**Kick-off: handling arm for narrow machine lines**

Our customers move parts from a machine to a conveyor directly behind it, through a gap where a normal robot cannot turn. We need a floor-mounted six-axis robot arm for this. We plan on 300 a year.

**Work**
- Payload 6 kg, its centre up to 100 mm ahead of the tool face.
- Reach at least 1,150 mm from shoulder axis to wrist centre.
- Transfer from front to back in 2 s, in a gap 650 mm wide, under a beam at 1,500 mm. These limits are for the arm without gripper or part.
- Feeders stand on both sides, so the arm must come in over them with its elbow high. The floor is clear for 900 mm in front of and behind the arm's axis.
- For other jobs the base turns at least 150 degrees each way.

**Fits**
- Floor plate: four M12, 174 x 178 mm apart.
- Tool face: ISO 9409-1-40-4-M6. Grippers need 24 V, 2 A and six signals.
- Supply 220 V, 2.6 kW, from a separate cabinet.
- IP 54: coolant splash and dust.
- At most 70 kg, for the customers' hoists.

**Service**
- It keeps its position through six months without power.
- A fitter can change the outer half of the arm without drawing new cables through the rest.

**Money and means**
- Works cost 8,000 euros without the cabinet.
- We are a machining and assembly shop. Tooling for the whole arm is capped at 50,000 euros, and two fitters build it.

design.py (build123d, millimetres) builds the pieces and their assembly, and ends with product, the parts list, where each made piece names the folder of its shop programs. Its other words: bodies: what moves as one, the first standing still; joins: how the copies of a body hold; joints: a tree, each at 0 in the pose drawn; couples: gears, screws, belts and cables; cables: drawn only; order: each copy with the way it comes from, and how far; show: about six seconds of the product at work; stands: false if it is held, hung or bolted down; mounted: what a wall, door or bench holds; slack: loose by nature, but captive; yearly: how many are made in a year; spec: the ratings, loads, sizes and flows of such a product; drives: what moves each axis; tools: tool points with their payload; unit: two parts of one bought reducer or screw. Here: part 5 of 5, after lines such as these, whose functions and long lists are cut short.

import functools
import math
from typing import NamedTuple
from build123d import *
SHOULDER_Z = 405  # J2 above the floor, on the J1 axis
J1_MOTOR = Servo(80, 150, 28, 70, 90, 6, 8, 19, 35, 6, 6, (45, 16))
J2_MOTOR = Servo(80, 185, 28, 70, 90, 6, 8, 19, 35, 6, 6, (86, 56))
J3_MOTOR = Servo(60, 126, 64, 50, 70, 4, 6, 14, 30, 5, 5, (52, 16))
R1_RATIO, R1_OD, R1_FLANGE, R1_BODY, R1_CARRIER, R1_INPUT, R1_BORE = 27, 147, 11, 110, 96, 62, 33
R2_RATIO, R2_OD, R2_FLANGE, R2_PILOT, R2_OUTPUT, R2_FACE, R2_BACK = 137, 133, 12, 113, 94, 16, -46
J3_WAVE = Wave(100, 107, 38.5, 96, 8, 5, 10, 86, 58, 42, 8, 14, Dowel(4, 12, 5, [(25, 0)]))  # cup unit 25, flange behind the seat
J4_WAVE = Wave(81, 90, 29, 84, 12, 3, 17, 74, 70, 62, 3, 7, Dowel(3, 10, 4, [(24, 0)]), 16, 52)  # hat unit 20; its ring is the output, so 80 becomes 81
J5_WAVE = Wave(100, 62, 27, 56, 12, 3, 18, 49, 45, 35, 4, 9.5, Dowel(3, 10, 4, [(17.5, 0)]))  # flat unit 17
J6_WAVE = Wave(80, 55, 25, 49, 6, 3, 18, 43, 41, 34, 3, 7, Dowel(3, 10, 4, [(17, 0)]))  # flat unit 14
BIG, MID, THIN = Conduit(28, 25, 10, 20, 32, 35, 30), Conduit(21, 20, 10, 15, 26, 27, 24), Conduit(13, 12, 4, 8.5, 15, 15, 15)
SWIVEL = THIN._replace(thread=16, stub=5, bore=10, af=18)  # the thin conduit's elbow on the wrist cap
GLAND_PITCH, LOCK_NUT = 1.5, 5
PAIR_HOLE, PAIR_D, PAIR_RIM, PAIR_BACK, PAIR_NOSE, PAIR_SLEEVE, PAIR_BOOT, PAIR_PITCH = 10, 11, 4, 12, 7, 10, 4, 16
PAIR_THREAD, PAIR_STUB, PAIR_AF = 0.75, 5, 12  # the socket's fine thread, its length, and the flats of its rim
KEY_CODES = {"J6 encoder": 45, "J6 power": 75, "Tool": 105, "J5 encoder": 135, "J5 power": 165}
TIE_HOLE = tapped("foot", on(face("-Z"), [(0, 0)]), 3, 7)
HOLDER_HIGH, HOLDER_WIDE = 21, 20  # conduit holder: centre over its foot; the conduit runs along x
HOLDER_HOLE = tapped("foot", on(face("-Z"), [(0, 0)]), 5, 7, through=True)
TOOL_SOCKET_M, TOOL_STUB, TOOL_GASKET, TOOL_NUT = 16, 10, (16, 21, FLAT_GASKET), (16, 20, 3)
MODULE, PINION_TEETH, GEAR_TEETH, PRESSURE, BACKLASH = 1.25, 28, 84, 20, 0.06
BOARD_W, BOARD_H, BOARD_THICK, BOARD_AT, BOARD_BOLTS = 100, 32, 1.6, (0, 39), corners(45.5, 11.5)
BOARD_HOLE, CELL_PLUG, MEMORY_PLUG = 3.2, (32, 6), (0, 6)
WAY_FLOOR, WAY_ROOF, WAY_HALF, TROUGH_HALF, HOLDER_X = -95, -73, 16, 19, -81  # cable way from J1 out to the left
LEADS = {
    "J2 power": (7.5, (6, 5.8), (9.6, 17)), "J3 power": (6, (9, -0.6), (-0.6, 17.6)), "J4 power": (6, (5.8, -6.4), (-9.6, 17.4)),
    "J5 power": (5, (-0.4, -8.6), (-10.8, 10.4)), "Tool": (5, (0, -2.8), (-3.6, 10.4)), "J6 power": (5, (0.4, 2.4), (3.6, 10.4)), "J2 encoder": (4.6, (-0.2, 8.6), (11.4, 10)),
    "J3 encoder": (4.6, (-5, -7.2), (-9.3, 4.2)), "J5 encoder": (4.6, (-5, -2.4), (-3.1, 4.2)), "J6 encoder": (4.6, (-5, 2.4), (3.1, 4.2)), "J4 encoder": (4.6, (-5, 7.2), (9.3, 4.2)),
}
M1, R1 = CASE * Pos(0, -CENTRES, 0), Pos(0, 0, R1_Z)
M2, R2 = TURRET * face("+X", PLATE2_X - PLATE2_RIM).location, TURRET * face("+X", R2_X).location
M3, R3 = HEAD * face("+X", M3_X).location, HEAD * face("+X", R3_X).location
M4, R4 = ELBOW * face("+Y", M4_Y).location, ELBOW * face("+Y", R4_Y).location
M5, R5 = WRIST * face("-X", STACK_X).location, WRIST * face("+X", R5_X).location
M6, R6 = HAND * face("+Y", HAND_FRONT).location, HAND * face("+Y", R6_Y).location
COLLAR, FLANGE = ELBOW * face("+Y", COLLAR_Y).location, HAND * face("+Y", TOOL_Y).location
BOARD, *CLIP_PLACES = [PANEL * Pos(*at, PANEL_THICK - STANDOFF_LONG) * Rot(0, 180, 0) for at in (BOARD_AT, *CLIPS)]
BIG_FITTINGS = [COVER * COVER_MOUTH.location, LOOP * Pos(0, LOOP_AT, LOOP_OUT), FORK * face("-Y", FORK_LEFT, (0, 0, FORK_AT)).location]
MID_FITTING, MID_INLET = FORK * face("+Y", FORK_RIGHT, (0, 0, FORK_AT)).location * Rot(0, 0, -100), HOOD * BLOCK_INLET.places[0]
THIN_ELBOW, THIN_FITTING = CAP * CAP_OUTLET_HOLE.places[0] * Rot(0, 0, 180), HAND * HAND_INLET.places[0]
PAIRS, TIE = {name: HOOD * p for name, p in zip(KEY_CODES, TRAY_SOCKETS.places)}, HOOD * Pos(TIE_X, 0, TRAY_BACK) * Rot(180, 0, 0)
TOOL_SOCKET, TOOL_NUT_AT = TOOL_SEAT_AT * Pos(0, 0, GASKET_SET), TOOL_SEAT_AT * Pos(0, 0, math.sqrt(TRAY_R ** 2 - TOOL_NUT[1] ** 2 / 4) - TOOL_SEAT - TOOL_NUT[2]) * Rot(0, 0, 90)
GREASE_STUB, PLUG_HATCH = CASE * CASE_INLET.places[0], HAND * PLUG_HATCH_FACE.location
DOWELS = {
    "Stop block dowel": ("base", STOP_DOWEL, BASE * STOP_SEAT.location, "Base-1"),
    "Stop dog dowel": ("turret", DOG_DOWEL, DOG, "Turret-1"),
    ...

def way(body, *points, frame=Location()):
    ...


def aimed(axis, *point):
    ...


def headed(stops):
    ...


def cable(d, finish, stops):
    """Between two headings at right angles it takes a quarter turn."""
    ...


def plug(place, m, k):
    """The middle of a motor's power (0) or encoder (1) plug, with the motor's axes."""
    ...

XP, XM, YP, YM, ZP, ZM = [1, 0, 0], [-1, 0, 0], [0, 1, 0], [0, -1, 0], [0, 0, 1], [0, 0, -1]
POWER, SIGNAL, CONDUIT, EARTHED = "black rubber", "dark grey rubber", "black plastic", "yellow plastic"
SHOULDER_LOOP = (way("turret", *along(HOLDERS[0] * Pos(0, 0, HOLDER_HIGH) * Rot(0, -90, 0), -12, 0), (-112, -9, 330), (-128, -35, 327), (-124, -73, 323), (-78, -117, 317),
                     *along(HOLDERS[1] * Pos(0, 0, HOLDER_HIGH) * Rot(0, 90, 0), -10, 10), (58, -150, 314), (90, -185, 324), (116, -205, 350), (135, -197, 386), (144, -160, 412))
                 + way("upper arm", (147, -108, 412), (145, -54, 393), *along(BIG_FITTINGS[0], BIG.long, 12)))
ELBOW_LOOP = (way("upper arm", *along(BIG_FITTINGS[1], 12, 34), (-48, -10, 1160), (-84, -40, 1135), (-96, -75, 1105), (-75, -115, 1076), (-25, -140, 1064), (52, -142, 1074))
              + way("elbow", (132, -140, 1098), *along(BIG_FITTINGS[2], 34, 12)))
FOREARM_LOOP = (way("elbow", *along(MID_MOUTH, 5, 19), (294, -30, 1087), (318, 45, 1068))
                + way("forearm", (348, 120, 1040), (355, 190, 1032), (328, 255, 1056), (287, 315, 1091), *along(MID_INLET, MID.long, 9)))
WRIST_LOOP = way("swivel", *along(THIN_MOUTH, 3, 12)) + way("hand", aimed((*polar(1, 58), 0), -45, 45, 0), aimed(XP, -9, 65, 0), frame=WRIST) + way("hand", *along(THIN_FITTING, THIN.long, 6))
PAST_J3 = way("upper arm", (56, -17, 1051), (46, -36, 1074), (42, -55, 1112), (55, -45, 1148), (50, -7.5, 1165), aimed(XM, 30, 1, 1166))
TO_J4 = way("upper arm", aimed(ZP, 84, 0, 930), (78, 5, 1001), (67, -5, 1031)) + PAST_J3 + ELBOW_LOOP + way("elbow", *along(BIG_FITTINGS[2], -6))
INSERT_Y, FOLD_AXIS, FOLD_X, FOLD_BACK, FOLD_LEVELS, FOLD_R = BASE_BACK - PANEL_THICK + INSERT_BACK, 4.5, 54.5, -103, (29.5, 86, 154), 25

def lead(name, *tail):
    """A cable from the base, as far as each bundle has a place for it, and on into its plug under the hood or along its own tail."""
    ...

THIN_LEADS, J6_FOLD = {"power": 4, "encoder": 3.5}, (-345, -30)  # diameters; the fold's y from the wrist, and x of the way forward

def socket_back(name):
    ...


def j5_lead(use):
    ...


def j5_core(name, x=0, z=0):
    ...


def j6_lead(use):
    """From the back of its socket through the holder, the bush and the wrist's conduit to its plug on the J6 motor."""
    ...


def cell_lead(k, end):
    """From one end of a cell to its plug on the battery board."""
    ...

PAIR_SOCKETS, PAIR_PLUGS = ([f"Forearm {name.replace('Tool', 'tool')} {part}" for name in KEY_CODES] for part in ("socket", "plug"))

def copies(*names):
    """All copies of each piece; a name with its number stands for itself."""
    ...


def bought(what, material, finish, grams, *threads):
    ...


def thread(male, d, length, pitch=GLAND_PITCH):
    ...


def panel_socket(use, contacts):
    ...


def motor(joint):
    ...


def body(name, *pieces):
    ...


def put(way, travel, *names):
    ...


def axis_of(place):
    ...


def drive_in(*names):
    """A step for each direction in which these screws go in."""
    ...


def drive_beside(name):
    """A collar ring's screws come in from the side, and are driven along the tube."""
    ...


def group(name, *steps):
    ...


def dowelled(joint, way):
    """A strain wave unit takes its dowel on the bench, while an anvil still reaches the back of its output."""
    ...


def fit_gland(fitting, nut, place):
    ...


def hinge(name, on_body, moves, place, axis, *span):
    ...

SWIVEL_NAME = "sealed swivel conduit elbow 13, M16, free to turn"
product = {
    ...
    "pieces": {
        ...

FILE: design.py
        "Tool socket": bought("M12 panel socket, 8 poles, 24 V 2 A, M16 thread", "brass", "black plastic", 18, thread(True, TOOL_SOCKET_M, TOOL_STUB)),
        "Tool socket gasket": bought("flat gasket 16 x 21 x 1", "rubber NBR", "black rubber", 0.2),
        "Tool socket nut": bought("lock nut M16 x 1.5", "brass", "nickel", 4, thread(False, TOOL_SOCKET_M, TOOL_NUT[2])),
        **{name: bought(f"push-pull socket, screened, M10 x 0.75, with cable collet, 8 crimp pins, 250 V 5 A, key code {code}", "brass", "nickel", 6, thread(True, PAIR_HOLE, PAIR_STUB, PAIR_THREAD))
           for name, code in zip(PAIR_SOCKETS, KEY_CODES.values())},
        **{name: bought(f"push-pull plug, screened, 8 touch-proof crimp sleeves, 250 V 5 A, key code {code}", "brass", "nickel", 8) for name, code in zip(PAIR_PLUGS, KEY_CODES.values())},
        "Lead holder": bought("cable holder 7.5, with rubber lining and M3 insert", "PA6", "black plastic", 1.5, TIE_HOLE),
        "Lead bush": bought("plain insulating bush for an 11 mm hole, 9 bore, 7 long", "PA6", "white plastic", 0.3),
        "Outlet bush": bought("insulating bush for a 10 mm hole, with rounded mouth", "PA6", "white plastic", 0.2),
        "V-ring": bought("V-ring VL-170", "rubber NBR", "black rubber", 16),
        "Conduit holder": bought("conduit holder 28, with M5 insert", "PA6", "black plastic", 12, HOLDER_HOLE),
        "Conduit fitting": bought("swivel conduit fitting 28, M25, with cable relief", "PA6", "black plastic", 18, thread(True, BIG.thread, BIG.stub)),
        "Fitting nut": bought("lock nut M25 x 1.5", "brass", "nickel", 14, thread(False, BIG.thread, LOCK_NUT)),
        "Forearm fitting": bought("swept conduit elbow 21, M20, with sealing insert and cable relief", "brass", "nickel", 85, thread(True, MID.thread, MID.stub)),
        "Forearm fitting nut": bought("lock nut M20 x 1.5", "brass", "nickel", 10, thread(False, MID.thread, LOCK_NUT)),
        "Forearm inlet": bought("swivel conduit fitting 21, M20, with seal and cable relief", "PA6", "black plastic", 14, thread(True, MID.thread, MID.stub)),
        "Wrist outlet stub": bought(SWIVEL_NAME, "brass", "nickel", 7, thread(True, SWIVEL.thread, SWIVEL.stub)),
        "Wrist outlet": bought(SWIVEL_NAME, "brass", "nickel", 16),
        "Hand inlet": bought("swivel conduit fitting 13, M12, with seal and cable relief", "PA6", "black plastic", 4, thread(True, THIN.thread, THIN.stub)),
    },
    "bodies": {
        "base": copies("Base"),
        "j1 rotor": body("j1 rotor", "J1 motor shaft", "Pinion", "Pinion washer"),
        "j1 input": body("j1 input", "J1 reducer input", "Centre gear", "Gear bearing inner"),
        "turret": body("turret", "Turret", "J1 reducer case", "J1 O-ring", "V-ring", "Cable tube", "Cable liner", "Harness seal", "Stop dog", "Grease plug-2", "Grease plug-3", "Conduit arm", "Conduit holder", "J2 reducer case", "J2 motor plate",
                       "J2 O-ring", "Motor O-ring-2", *motor("J2")),
        "j2 rotor": body("j2 rotor", "J2 motor shaft", "J2 reducer input"),
        "upper arm": body("upper arm", "Arm foot", "J2 reducer output", "Grease plug-5", "Clamp ring", "Stop peg-1", "Foot cover", "Upper tube", "Upper nut ring", "Upper collar ring", "Upper O-ring", "Arm head", "J3 reducer case", "J3 motor plate",
                          "J3 O-ring", "J3 motor O-ring", *motor("J3"), "Elbow bracket", "Conduit fitting-1", "Fitting nut-1", "Conduit fitting-2", "Fitting nut-2"),
        "j3 rotor": body("j3 rotor", "J3 motor shaft", "J3 wave generator"),
        "elbow": body("elbow", "Elbow housing", "J3 reducer output", "Stop peg-2", "Elbow hatch", "Elbow back cover", *motor("J4"), "J4 motor ring", "J4 reducer case", "Forearm bracket", "Conduit fitting-3", "Fitting nut-3",
                      "Forearm fitting", "Forearm fitting nut"),
        "j4 rotor": body("j4 rotor", "J4 motor shaft", "J4 wave generator"),
        "forearm": body("forearm", "Forearm tube", "J4 reducer output", "J4 output plate", "Forearm collar", "Forearm nut ring", "Forearm collar ring", "Forearm O-ring", "Forearm inlet", "Inlet block", "Inlet hood", "Plug carrier",
                        *PAIR_SOCKETS, *PAIR_PLUGS, "Lead holder", "Tool socket", "Tool socket gasket", "Tool socket nut", "Wrist housing",
                        "J5 stator", "J5 windings", "Rotor bearing outer", "J5 bearing plate", "Lead bush", "J5 earth terminal", "J5 brake", "J5 encoder", "Wrist cap", "Wrist outlet stub", "J5 reducer case"),
        "swivel": copies("Wrist outlet", "Outlet bush"),
        "j5 rotor": body("j5 rotor", "J5 shaft", "J5 rotor", "J5 key", "Rotor bearing inner", "J5 brake disc", "J5 encoder disc", "J5 wave generator"),
        "hand": body("hand", "Hand housing", "Hand dowel", "J5 reducer output", "Hand cover", "Plug hatch", "Hand inlet", "J6 motor plate", *motor("J6"), "J6 reducer case"),
        "j6 rotor": body("j6 rotor", "J6 motor shaft", "J6 wave generator"),
        "flange": body("flange", "Tool flange", "J6 reducer output"),
    },
    "joins": [
        ["Tube seal-1", "Gear case-1", "press"],  # its rubber rim is 0.3 larger as sold, and is drawn as fitted
        ["Harness seal-1", "Turret-1", "press"],  # cut a third larger; it closes round each cable as that is drawn through its own hole
        ["Stub sleeve-1", "Base-1", "press"], ["Rating plate-1", "Base-1", "glue"], *[[pad, "Stop block-1", "glue"] for pad in copies("Stop pad")],
        ["Stop peg-1", "Arm head-1", "glue"], ["Stop peg-2", "Elbow housing-1", "glue"],  # low-strength compound, so that a bent one can be drawn
        *[[pin, row[3], "press"] for name, row in DOWELS.items() for pin in copies(name)],
        ["Panel gasket-1", "Panel-1", "glue"],
        *[[screw, "Panel-1", "glue"] for screw in copies("Earth screw", "Socket screw", "Round socket screw")],  # thread-locker, which seals the holes that pass through the panel
        ["Floor cover-1", "Base-1", "glue"], ["Deck-1", "Base-1", "glue"],  # peelable flange sealant, against water; the screws hold them
        ["Cable tube-1", "Turret-1", "glue"],  # flange sealant, against the grease; the screws hold it
        ["Gear bearing inner-1", "Centre gear-1", "glue"], ["Gear bearing outer-1", "Gear case-1", "glue"],  # low-strength compound: a screw in the hole in its floor jacks the case off
        *[[f"{use} socket {part}-1", f"{use} socket-1", "snap"] for use in ("Power", "Signal") for part in ("lid", "lever")],  # clipped on their pins, where a hand swings them
        ["J1 O-ring-1", "Turret-1", "press"], ["Motor O-ring-1", "Gear case-1", "press"], ["Carrier O-ring-1", "J1 reducer carrier-1", "press"],  # grease keeps them in their grooves until they are clamped
        ["Deck dowel-1", "Base-1", "press"], *[[pin, "Hand housing-1", "press"] for pin in copies("Hand dowel")],
        *[[standoff, "Panel-1", "press"] for standoff in copies("Standoff")],  # clinched: a hexagonal head, not drawn, sinks into the panel, which flows into a groove under it
        *[[cell, clip, "clamp"] for cell, clip in zip(copies("Cell"), copies("Cell clip"))],
        ["Plug carrier-1", "Forearm tube-1", "glue"],
        *[[plug, socket, "press"] for plug, socket in zip(copies(*PAIR_PLUGS), copies(*PAIR_SOCKETS))],  # their latches are not drawn
        ["Cable liner-1", "Cable tube-1", "press"], ["Outlet bush-1", "Wrist outlet-1", "press"], ["Lead bush-1", "J5 bearing plate-1", "press"], ["J4 motor ring-1", "J4 motor-1", "glue"],  # low-strength compound, so that the ring goes over to a new motor
        ["V-ring-1", "Turret-1", "press"],  # 153 in the bore as sold, and drawn as stretched on its seat
        # Epoxy takes all play out of the tubes' sockets; at the drives' peak torques it is sheared by under 5 MPa.
        ["Upper tube-1", "Arm foot-1", "glue"], ["Upper tube-1", "Arm head-1", "glue"], ["Forearm tube-1", "Forearm collar-1", "glue"], ["Forearm tube-1", "Wrist housing-1", "glue"],
        ["J5 stator-1", "Wrist housing-1", "glue"], ["J5 rotor-1", "J5 shaft-1", "glue"], ["J5 encoder disc-1", "J5 shaft-1", "glue"],
        ["Rotor bearing outer-1", "J5 bearing plate-1", "glue"], ["Rotor bearing outer-2", "Wrist housing-1", "glue"],
        *[[ring, "J5 shaft-1", "press"] for ring in copies("Rotor bearing inner")],
    ],
    "joints": [
        hinge("j1", "base", "turret", R1, ZP, -170, 170),
        hinge("j2", "turret", "upper arm", R2, XP, -105, 105),  # held by the cabinet's safety-rated limits; 11 degrees further the collar lands on the turret
        hinge("j3", "upper arm", "elbow", R3, XP, -260, 80),  # 170 each way from the fold, at -90
        hinge("j4", "elbow", "forearm", R4, YP, -180, 180),
        hinge("j5", "forearm", "hand", R5, XP, -120, 120),
        hinge("j6", "hand", "flange", R6, YP, -360, 360),
        hinge("swivel", "forearm", "swivel", THIN_ELBOW, XP) | {"slack": True},  # it turns freely: the conduit draws it round after the hand, by about four fifths of J5
        hinge("j1 input", "base", "j1 input", R1, ZP),
        hinge("j1 rotor", "base", "j1 rotor", M1, ZP),
        hinge("j2 rotor", "turret", "j2 rotor", M2, XP),
        hinge("j3 rotor", "upper arm", "j3 rotor", M3, XP),
        hinge("j4 rotor", "elbow", "j4 rotor", M4, YP),
        hinge("j5 rotor", "forearm", "j5 rotor", M5, XP),
        hinge("j6 rotor", "hand", "j6 rotor", M6, YP),
    ],
    "couples": [
        {"follows": "j1 input", "drive": "j1", "ratio": R1_RATIO, "between": ["J1 reducer input-1", "J1 reducer case-1"], "unit": True},
        {"follows": "j1 rotor", "drive": "j1 input", "ratio": -GEAR_TEETH / PINION_TEETH, "between": ["Pinion-1", "Centre gear-1"]},
        {"follows": "j2 rotor", "drive": "j2", "ratio": R2_RATIO, "between": ["J2 reducer input-1", "J2 reducer output-1"], "unit": True},
        *[{"follows": f"j{k} rotor", "drive": f"j{k}", "ratio": w.ratio if w is J4_WAVE else -w.ratio, "between": [f"J{k} wave generator-1", f"J{k} reducer output-1"], "unit": True}
          for k, w in ((3, J3_WAVE), (4, J4_WAVE), (5, J5_WAVE), (6, J6_WAVE))],
    ],
    # Torques are the reducers' ratings, which each motor exceeds through its ratio. At full stretch with 6 kg, J2 holds 221 N m and J3 72.
    # At full speed the motors turn at about 2400, 3000, 3000, 5000, 6000 and 6000 rpm. J1 swings 26 kg m2 at full stretch and 12 at a working radius of 0.9 m.
    # Combined limits, set by the elbow's bearings (J3 156 N m of tilt, J4 187), for 6 kg with its centre up to 100 mm ahead of the flange:
    #   Ramps and emergency stops (category 1) are held to 8, 4 and 8 rad/s2 on J1, J2 and J3, and J1 to its rated torque. All three together, in the worst pose, tilt J3 by 109 and J4 by 179.
    #   The controller adds the centrifugal and Coriolis moments of the entered load, and slows all axes alike where the sum would pass 150 on J3 or 180 on J4.
    #   So no move or stop asks a drive's peak. If the supply fails, the three brakes fall in together and give 255 on either bearing, for an instant: 54% and 33% of their static ratings.
    "drives": [{"joint": joint, "by": by, "rated": rated, "peak": peak, "speed": speed, "brake": True} for joint, by, rated, peak, speed in [
        ("j1", ["J1 motor-1", "J1 motor shaft-1"], 98, 245, 180), ("j2", ["J2 motor-1", "J2 motor shaft-1"], 245, 612, 130), ("j3", ["J3 motor-1", "J3 motor shaft-1"], 87, 204, 180),
        ("j4", ["J4 motor-1", "J4 motor shaft-1"], 34, 74, 375), ("j5", ["J5 stator-1", "J5 rotor-1"], 16, 37, 360), ("j6", ["J6 motor-1", "J6 motor shaft-1"], 5.4, 15, 450)]],
    "tools": [{"on": "Tool flange-1", "at": list(FLANGE.position), "payload_kg": 6}],

    # Supply rails. The cabinet, with its six drives, its contactor and the stop circuit that cuts them, is left out.
    #   Motors: 220 V three-phase from each drive, through the power connector (10 A a pin). J1 4.2 A, J2 5.2 A, J3 2.8 A, J4 1.6 A, J5 0.9 A, J6 1.1 A;
    #     three times that for seconds. Each phase of J1 and J2 has two pins, so the most on a pin is J3's 8.4 A; with the brakes, 36 of the 42 are used.
    #     Each motor has its own power cable (1 mm2 for J1 and J2, 0.5 for J3 and J4, 0.34 for J5 and J6), with an earth core.
    #   Brakes: 24 V, 2.2 A in all, from each drive's brake output, on a pair in that motor's power cable.
    #   Encoders: 5 V, 0.1 A each, and a serial pair from each drive, through the signal connector; each has its own screened cable.
    #   Encoder memory: 3.6 V, 0.3 mA, from the two cells through the battery board to the back of the signal connector, where the six cables take it.
    #   Tool: 24 V, 2 A and six signals, from the round socket on the panel to the socket on the forearm.
    #   Earth: from the power connector to the stud on the panel. Each motor's earth core earths the casting that carries it; that of J5 has a screw of its own.
    #     The tubes' bonding screws and bare ends carry it on from the head to the upper tube and the foot, and from the wrist to the forearm tube and its collar.
    #   The cables of J5, J6 and the tool end in five plugs under the inlet hood, each with its own key code. Every power and encoder cable is screened, from the base's connector
    #     through its plug's metal shell to its motor.
    "cables": [
        cable(BIG.d, CONDUIT, SHOULDER_LOOP),
        cable(BIG.d, CONDUIT, ELBOW_LOOP),
        cable(MID.d, CONDUIT, FOREARM_LOOP),
        cable(THIN.d, CONDUIT, WRIST_LOOP),
        cable(17.2, CONDUIT, headed(TO_J4)[3:3 + len(PAST_J3)]),  # braided sleeves, where the harness lies open beside the J3 motor and in the turret's trough
        cable(24, CONDUIT, way("turret", aimed(XM, -44, -2, 322.5), aimed(XM, HOLDER_X + 12, 0, SHOULDER_Z + WAY_FLOOR + HOLDER_HIGH))),
        cable(7.5, POWER, way("base", aimed(YP, 34, INSERT_Y, 123), aimed(XM, 10, -132, 123), aimed(ZP, -24, -130, 157), aimed(ZP, -24, -128, 168), aimed(XP, 0, -125, 192), aimed(ZM, 24, -122, 168), (15, -119, 122))
              + way("base", Pos(-2, 0, 8), frame=plug(M1, J1_MOTOR, 0))),
        cable(4.6, SIGNAL, way("base", aimed(YP, -36, INSERT_Y, 123), aimed(XP, -21, -141, 121), (14, -138, 106), (32, -134, 72), aimed(ZM, 34, -131, 32), aimed(XM, 9, -125, 6), aimed(XM, -16, -120, 6),
                               aimed(ZP, -31, -118, 21), aimed(XP, -16, -115.5, 36)) + way("base", aimed(XP, -7, 0, 0), frame=plug(M1, J1_MOTOR, 1))),
        lead("J2 power", way("turret", (-55, 16, 329), (-84, 27, 329), (-125, 18, 312), (-150, 8, 283), (-183, 2, 273), (-207, -5, 291), (-201, -13, 327), (-170, -14, 346), (-145, -3, 358))),
        lead("J2 encoder", way("turret", (-58, 14, 322), (-86, 24, 321), (-134, 22, 318), (-166, 16, 291), (-196, 12, 272), (-218, 9, 290), (-215, 5, 323), (-200, 1, 350), plug(M2, J2_MOTOR, 1) * Pos(0, 0, -8))),
        lead("J3 power", way("upper arm", aimed(ZP, 84, 14, 930), (75, 14, 1010), (60, 11, 1043), (35, 5, 1064), plug(M3, J3_MOTOR, 0) * Pos(0, 0, 8))),
        lead("J3 encoder", way("upper arm", aimed(ZP, 88, 20, 930), (80, 19, 1010), (62, 17, 1043), (30, 15, 1064), (-12, 12, 1068), plug(M3, J3_MOTOR, 1) * Pos(3, 0, 8))),
        lead("J4 power", way("elbow", (234, -137, 1092), (245, -124, 1070), (240, -98, 1061), (222, -76, 1068))),
        lead("J4 encoder", way("elbow", aimed(ZM, 228, -143, 1085), aimed(YP, 226, -127, 1069), (218, -104, 1069))),
        *[lead(name) for name in PAIRS],
        *[wrist_lead(use) for wrist_lead in (j5_lead, j6_lead) for use in THIN_LEADS],
        j5_core("phase", -0.7, -0.7), j5_core("phase", 0.7, -0.7), j5_core("phase", 0, -1.9), j5_core("earth", 0.7, 1), j5_core("brake", -0.7, 0.6), j5_core("brake", -2, 0.6),
        cable(LEADS["Tool"][0], SIGNAL, socket_back("Tool") + way("forearm", aimed(YM, 0, 88, -28), aimed(YM, 0, 17, -27), aimed(ZP, 0, 0, -TOOL_STUB), frame=Pos(TOOL_SOCKET.position))),
        cable(3, EARTHED, way("base", (0, -163.4, 84), (2, -161, 98), (18, -152, 106), (38, -139, 110), (50, -144, 118), (52, -156.5, 121))),
        *[cell_lead(k, end) for k in (0, 1) for end in (1, -1)],
        cable(3, SIGNAL, way("base", (*MEMORY_PLUG, BOARD_THICK), (*MEMORY_PLUG, 12), frame=BOARD) + way("base", (-6, -134, 58), (-18, -135, 96), (-39, -137, 110), (-50, -144, 118), (-52, -156.5, 121))),  # encoder memory
    ],
    # Both links are bonded in jigs, with the O-rings and collar rings parked on the spigots and pushed home once the epoxy is in.
    # The harness is made on the bench with its plugs on the arm's end. It is drawn down from the elbow and laid in its folds, and its crimped contacts click into the base's inserts
    # while the panel stands off. The leads of J5, J6 and the tool go in with the plug carrier, and are drawn on to their ends. So all covers go on last.
    "order": [
        group("cable tube", put(ZP, 0, "Cable tube"), put(ZP, 150, "Cable liner")),
        group("turret", put(ZP, 0, "Turret"), put(ZM, 170, "@cable tube"), drive_in("Cable tube screw"), put(XM, 90, "Harness seal"), put(ZP, 60, "Conduit holder-1"), drive_in("Trough holder screw"),
              put(ZM, 30, "J1 dowel"), put(YP, 20, "Stop dog dowel"), put(ZM, 160, "J1 O-ring"), put(ZM, 160, "J1 reducer case", "J1 reducer carrier", "J1 reducer input"), drive_in("J1 reducer screw"), put(ZM, 120, "Carrier O-ring"),
              put(ZM, 170, "V-ring"), put(YM, 30, "Conduit arm"), drive_in("Conduit arm screw"),
              put(ZP, 30, "Conduit holder-2"), drive_in("Arm holder screw"), put(YM, 20, "Grease plug-2"), put(YP, 20, "Grease plug-3")),
        group("gear case", put(ZP, 0, "Gear case"), put(ZP, 60, "Tube seal"), put(ZP, 10, "Gear case O-ring"), put(ZM, 10, "Motor O-ring-1"), put(ZM, 20, "Grease plug-1")),
        group("j1 motor", put(ZP, 0, *motor("J1"), "J1 motor shaft"), put(ZP, 50, "Pinion"), put(ZP, 10, "Pinion washer"), drive_in("Pinion screw")),
        group("base", put(ZP, 0, "Base"), put(ZP, 15, "Deck dowel"), put(YM, 15, "Stop block dowel"), put(YP, 15, "Drain plug-1"), put(axis_of(GREASE_STUB), 15, "Drain plug-2"), put(XM, 5, "Rating plate"), put(axis_of(GREASE_STUB), 10, "Stub sleeve"),
              put(ZP, 80, "Deck"), drive_in("Deck screw"), put(ZP, 140, "@turret"), drive_in("Carrier screw"), put(ZM, 260, "Centre gear"), drive_in("Centre gear screw"),
              put(ZM, 200, "Gear bearing outer", "Gear bearing inner"), put(ZM, 240, "@gear case"), drive_in("Gear case screw"), put(ZM, 230, "@j1 motor"), drive_in("J1 motor screw"),
              put(axis_of(GREASE_STUB), 30, "Grease stub"), put(axis_of(GREASE_STUB), 15, "Grease plug-4"), put(YM, 90, "Stop block"), drive_in("Stop block screw", "Stop foot screw"), put(XM, 10, "Stop pad-1"), put(XP, 10, "Stop pad-2"),
              put(YP, 20, "Stop dog"), drive_in("Stop dog screw"), put(ZM, 10, "Floor cover"), drive_in("Floor cover screw")),
        put(ZP, 0, "@base"),
        group("j2 reducer", put(XP, 0, "J2 reducer case", "J2 reducer output"), put(XM, 50, "J2 O-ring-1"), put(XP, 15, "J2 dowel"), put(XP, 15, "Grease plug-5")),
        put(XP, 130, "@j2 reducer"), *drive_in("J2 reducer screw"),
        group("j2 plate", put(XP, 0, "J2 motor plate"), put(XP, 30, "J2 O-ring-2"), put(XM, 10, "Motor O-ring-2")),
        {"put": ["@j2 plate"], "path": [[-31, 0, 0], [0, 0, 20], [-8, 0, 0], [0, 0, 160]]}, *drive_in("J2 plate screw"),
        group("j2 motor", put(XP, 0, *motor("J2"), "J2 motor shaft"), put(XP, 40, "J2 reducer input"), drive_in("J2 gear screw")),
        put(XM, 80, "@j2 motor"), *drive_in("J2 motor screw"),
        group("upper tube", put(ZP, 0, "Upper tube"), put(ZM, 30, "Upper nut ring-1"), put(ZP, 30, "Upper nut ring-2"), drive_in("Upper bonding screw"),
              put(ZM, 40, "Upper collar ring-1"), put(ZP, 40, "Upper collar ring-2"), put(ZM, 30, "Upper O-ring-1"), put(ZP, 30, "Upper O-ring-2")),
        group("upper arm", put(ZP, 0, "Arm foot"), put(ZP, 40, "@upper tube"), drive_in("Foot tube screw"), put(ZP, 40, "Arm head"), drive_in("Head tube screw", "Head clip screw"),
              drive_beside("Foot ring screw"), drive_beside("Head ring screw"), put(XP, 25, "Stop peg-1")),
        put(XP, 40, "@upper arm"), put(XP, 90, "Clamp ring"), *drive_in("J2 output screw"),
        put(XM, 70, "J3 reducer case", "J3 reducer output"), *drive_in("J3 keeper screw"), put(XP, 10, "J3 dowel"),
        group("j3 motor", put(XP, 0, "J3 motor plate"), put(XM, 10, "J3 motor O-ring"), put(XM, 40, *motor("J3"), "J3 motor shaft"), drive_in("J3 motor screw"), put(XP, 40, "J3 wave generator"),
              drive_in("J3 cam screw"), put(XP, 30, "J3 O-ring")),
        put(XM, 70, "@j3 motor"), *drive_in("J3 reducer screw"),
        group("elbow bracket", put(XP, 0, "Elbow bracket"), fit_gland("Conduit fitting-2", "Fitting nut-2", BIG_FITTINGS[1])),
        put(ZP, 50, "@elbow bracket"), *drive_in("Elbow bracket screw"),
        group("elbow housing", put(ZP, 0, "Elbow housing"), put(ZM, 25, "Stop peg-2")),
        put(XP, 30, "@elbow housing"), *drive_in("J3 output screw"), put(XP, 20, "Elbow hatch"), *drive_in("Hatch screw"),
        dowelled("J4", YP), put(YP, 40, "@j4 reducer"), *drive_in("J4 reducer screw"),
        group("j4 motor", put(YP, 0, *motor("J4"), "J4 motor shaft"), put(YP, 30, "J4 motor ring"), put(YP, 30, "J4 wave generator"), drive_in("J4 cam screw")),
        put(YM, 130, "@j4 motor"), *drive_in("J4 motor screw"), put(YM, 70, "Elbow back cover"), *drive_in("Back cover screw"),
        group("forearm bracket", put(XP, 0, "Forearm bracket"), fit_gland("Conduit fitting-3", "Fitting nut-3", BIG_FITTINGS[2]), fit_gland("Forearm fitting", "Forearm fitting nut", MID_FITTING)),
        put(YM, 70, "@forearm bracket"), *drive_in("Forearm bracket screw"),
        put(YP, 20, "J4 output plate"), *drive_in("J4 output screw"), put(YP, 10, "Collar dowel"),
        group("plug carrier", put(XP, 0, "Plug carrier"), put(XP, 20, *PAIR_SOCKETS), put(XM, 10, "Lead holder"), drive_in("Lead holder screw")),
        group("forearm tube", put(YP, 0, "Forearm tube"), put(ZP, 5, "Tool socket gasket"), put(ZP, 15, "Tool socket"), {"put": ["Tool socket nut-1"], "path": [[0, 0, -12], [0, 240, 0]]},
              {"put": ["@plug carrier"], "path": [[-4, 0, 0], [0, 180, 0]]}, put(YM, 20, "Forearm nut ring-1"), put(YP, 20, "Forearm nut ring-2"), drive_in("Forearm bonding screw"),
              put(YM, 35, "Forearm collar ring-1"), put(YP, 35, "Forearm collar ring-2"), put(YM, 20, "Forearm O-ring-1"), put(YP, 20, "Forearm O-ring-2")),
        group("j5 rotor", put(XP, 0, "J5 shaft"), put(XM, 40, "J5 rotor"), put(XM, 25, "Rotor bearing outer-1", "Rotor bearing inner-1"), put(XP, 25, "Rotor bearing outer-2", "Rotor bearing inner-2")),
        group("wrist cap", put(XP, 0, "Wrist cap"), put(XM, 10, "Wrist outlet stub", "Wrist outlet"), put(XP, 15, "Outlet bush")),
        group("bearing plate", put(XP, 0, "J5 bearing plate"), put(XM, 15, "Lead bush")),
        dowelled("J5", XP),
        group("wrist", put(XP, 0, "Wrist housing"), put(XM, 60, "J5 stator", "J5 windings"), put(XM, 85, "@j5 rotor"),
              put(XM, 45, "@bearing plate"), drive_in("Bearing plate screw"), put(XM, 30, "J5 earth terminal"), drive_in("J5 earth screw"),
              {"put": ["J5 key-2"], "path": [[0, 4, 0], [-35, 0, 0]]}, put(XM, 40, "J5 brake", "J5 brake disc"), drive_in("Brake screw"),
              put(XM, 25, "J5 encoder", "J5 encoder disc"), drive_in("Encoder screw"), {"put": ["J5 key-1"], "path": [[0, 4, 0], [35, 0, 0]]},
              put(XP, 40, "J5 wave generator"), drive_in("J5 cam screw"), put(XP, 40, "@j5 reducer"), drive_in("J5 reducer screw")),
        group("forearm", put(YP, 0, "Forearm collar"), put(YP, 40, "@forearm tube"), drive_in("Collar tube screw"), put(YP, 40, "@wrist"), drive_in("Wrist tube screw"), drive_beside("Wrist ring screw")),
        put(YP, 20, "@forearm"), *drive_beside("Collar ring screw"),
        group("hand housing", put(XP, 0, "Hand housing"), drive_in("Hand clip screw")),
        put(XP, 30, "@hand housing"), *drive_in("J5 output screw"), put(XM, 10, "Hand inlet"), put(YP, 10, "Hand dowel"),
        dowelled("J6", YP),
        group("j6", put(YP, 0, "J6 motor plate"), put(YM, 40, *motor("J6"), "J6 motor shaft"), drive_in("J6 motor screw"), put(YP, 30, "J6 wave generator"), drive_in("J6 cam screw"),
              put(YP, 30, "@j6 reducer"), drive_in("J6 reducer screw")),
        put(YP, 120, "@j6"), *drive_in("J6 plate screw"), put(XP, 10, "Hand cover"), *drive_in("Hand cover screw"), put(YP, 20, "Tool flange"), *drive_in("Flange screw"),
        put(ZM, 10, "Plug hatch"), *drive_in("Plug hatch screw"), put(XM, 20, "@wrist cap"), *drive_in("Wrist cap screw"),
        group("inlet block", put(XP, 0, "Inlet block"), put(YM, 15, "Forearm inlet")),
        put(XP, 20, "@inlet block"), *drive_in("Inlet block screw"), put(XP, 20, *PAIR_PLUGS), put(XP, 40, "Inlet hood"), *drive_in("Hood screw"),
        group("foot cover", put(XP, 0, "Foot cover"), fit_gland("Conduit fitting-1", "Fitting nut-1", BIG_FITTINGS[0])),
        put(XP, 60, "@foot cover"), *drive_in("Foot cover screw"),
        group("panel", put(YM, 0, "Panel"), put(YM, 15, "Standoff"), put(YM, 10, "Socket gasket", "Round socket gasket"), put(YM, 20, "Round socket", "Round socket cap"), drive_in("Round socket screw"),
              *[put(YM, 30, *panel_socket(use, "")) for use in ("Signal", "Power")], drive_in("Socket screw", "Insert screw"),
              put(YM, 10, "Earth seal"), put(YM, 10, "Earth washer"), drive_in("Earth screw"), put(YP, 15, "Earth terminal"), put(YP, 15, "Earth nut"), put(YP, 10, "Battery board"), drive_in("Board screw"),
              put(YP, 10, "Cell clip"), put(XM, 45, "Cell-1"), put(XP, 45, "Cell-2"), drive_in("Clip screw"), put(YP, 40, "Panel gasket")),
        put(YM, 40, "@panel"), *drive_in("Panel screw"),
    ],
    "show": [
        {"move": {"j1": 40, "j2": -45, "j3": 5, "j5": -50, "swivel": -40, "j6": 90}, "seconds": 1.3},
        {"move": {"j1": 0, "j2": 0, "j3": -90, "j5": 0, "swivel": 0, "j6": 0}, "seconds": 1.2},
        {"move": {"j1": -40, "j2": 45, "j3": -185, "j5": 50, "swivel": 40, "j6": -270}, "seconds": 1.3},
        {"move": {"j1": -130, "j2": 10, "j3": -60, "j4": 120, "j5": 80, "swivel": 64, "j6": 180}, "seconds": 1.4},
        {"move": {"j1": 0, "j2": 0, "j3": 0, "j4": 0, "j5": 0, "swivel": 0, "j6": 0}, "seconds": 1.3},
    ],
    # The upper tube, its foot and head, and the elbow housing are open, and hold only jacketed cables and sealed units.
    "spec": {"grams": 60000, "volts": 220, "watts": 2600, "ip": 54, "mates": [["Tool flange-1", "PCD 40"]], "loads": [{"on": "Tool flange-1", "newtons": 59, "way": ZM, "at": list(FLANGE.position)}]},
}
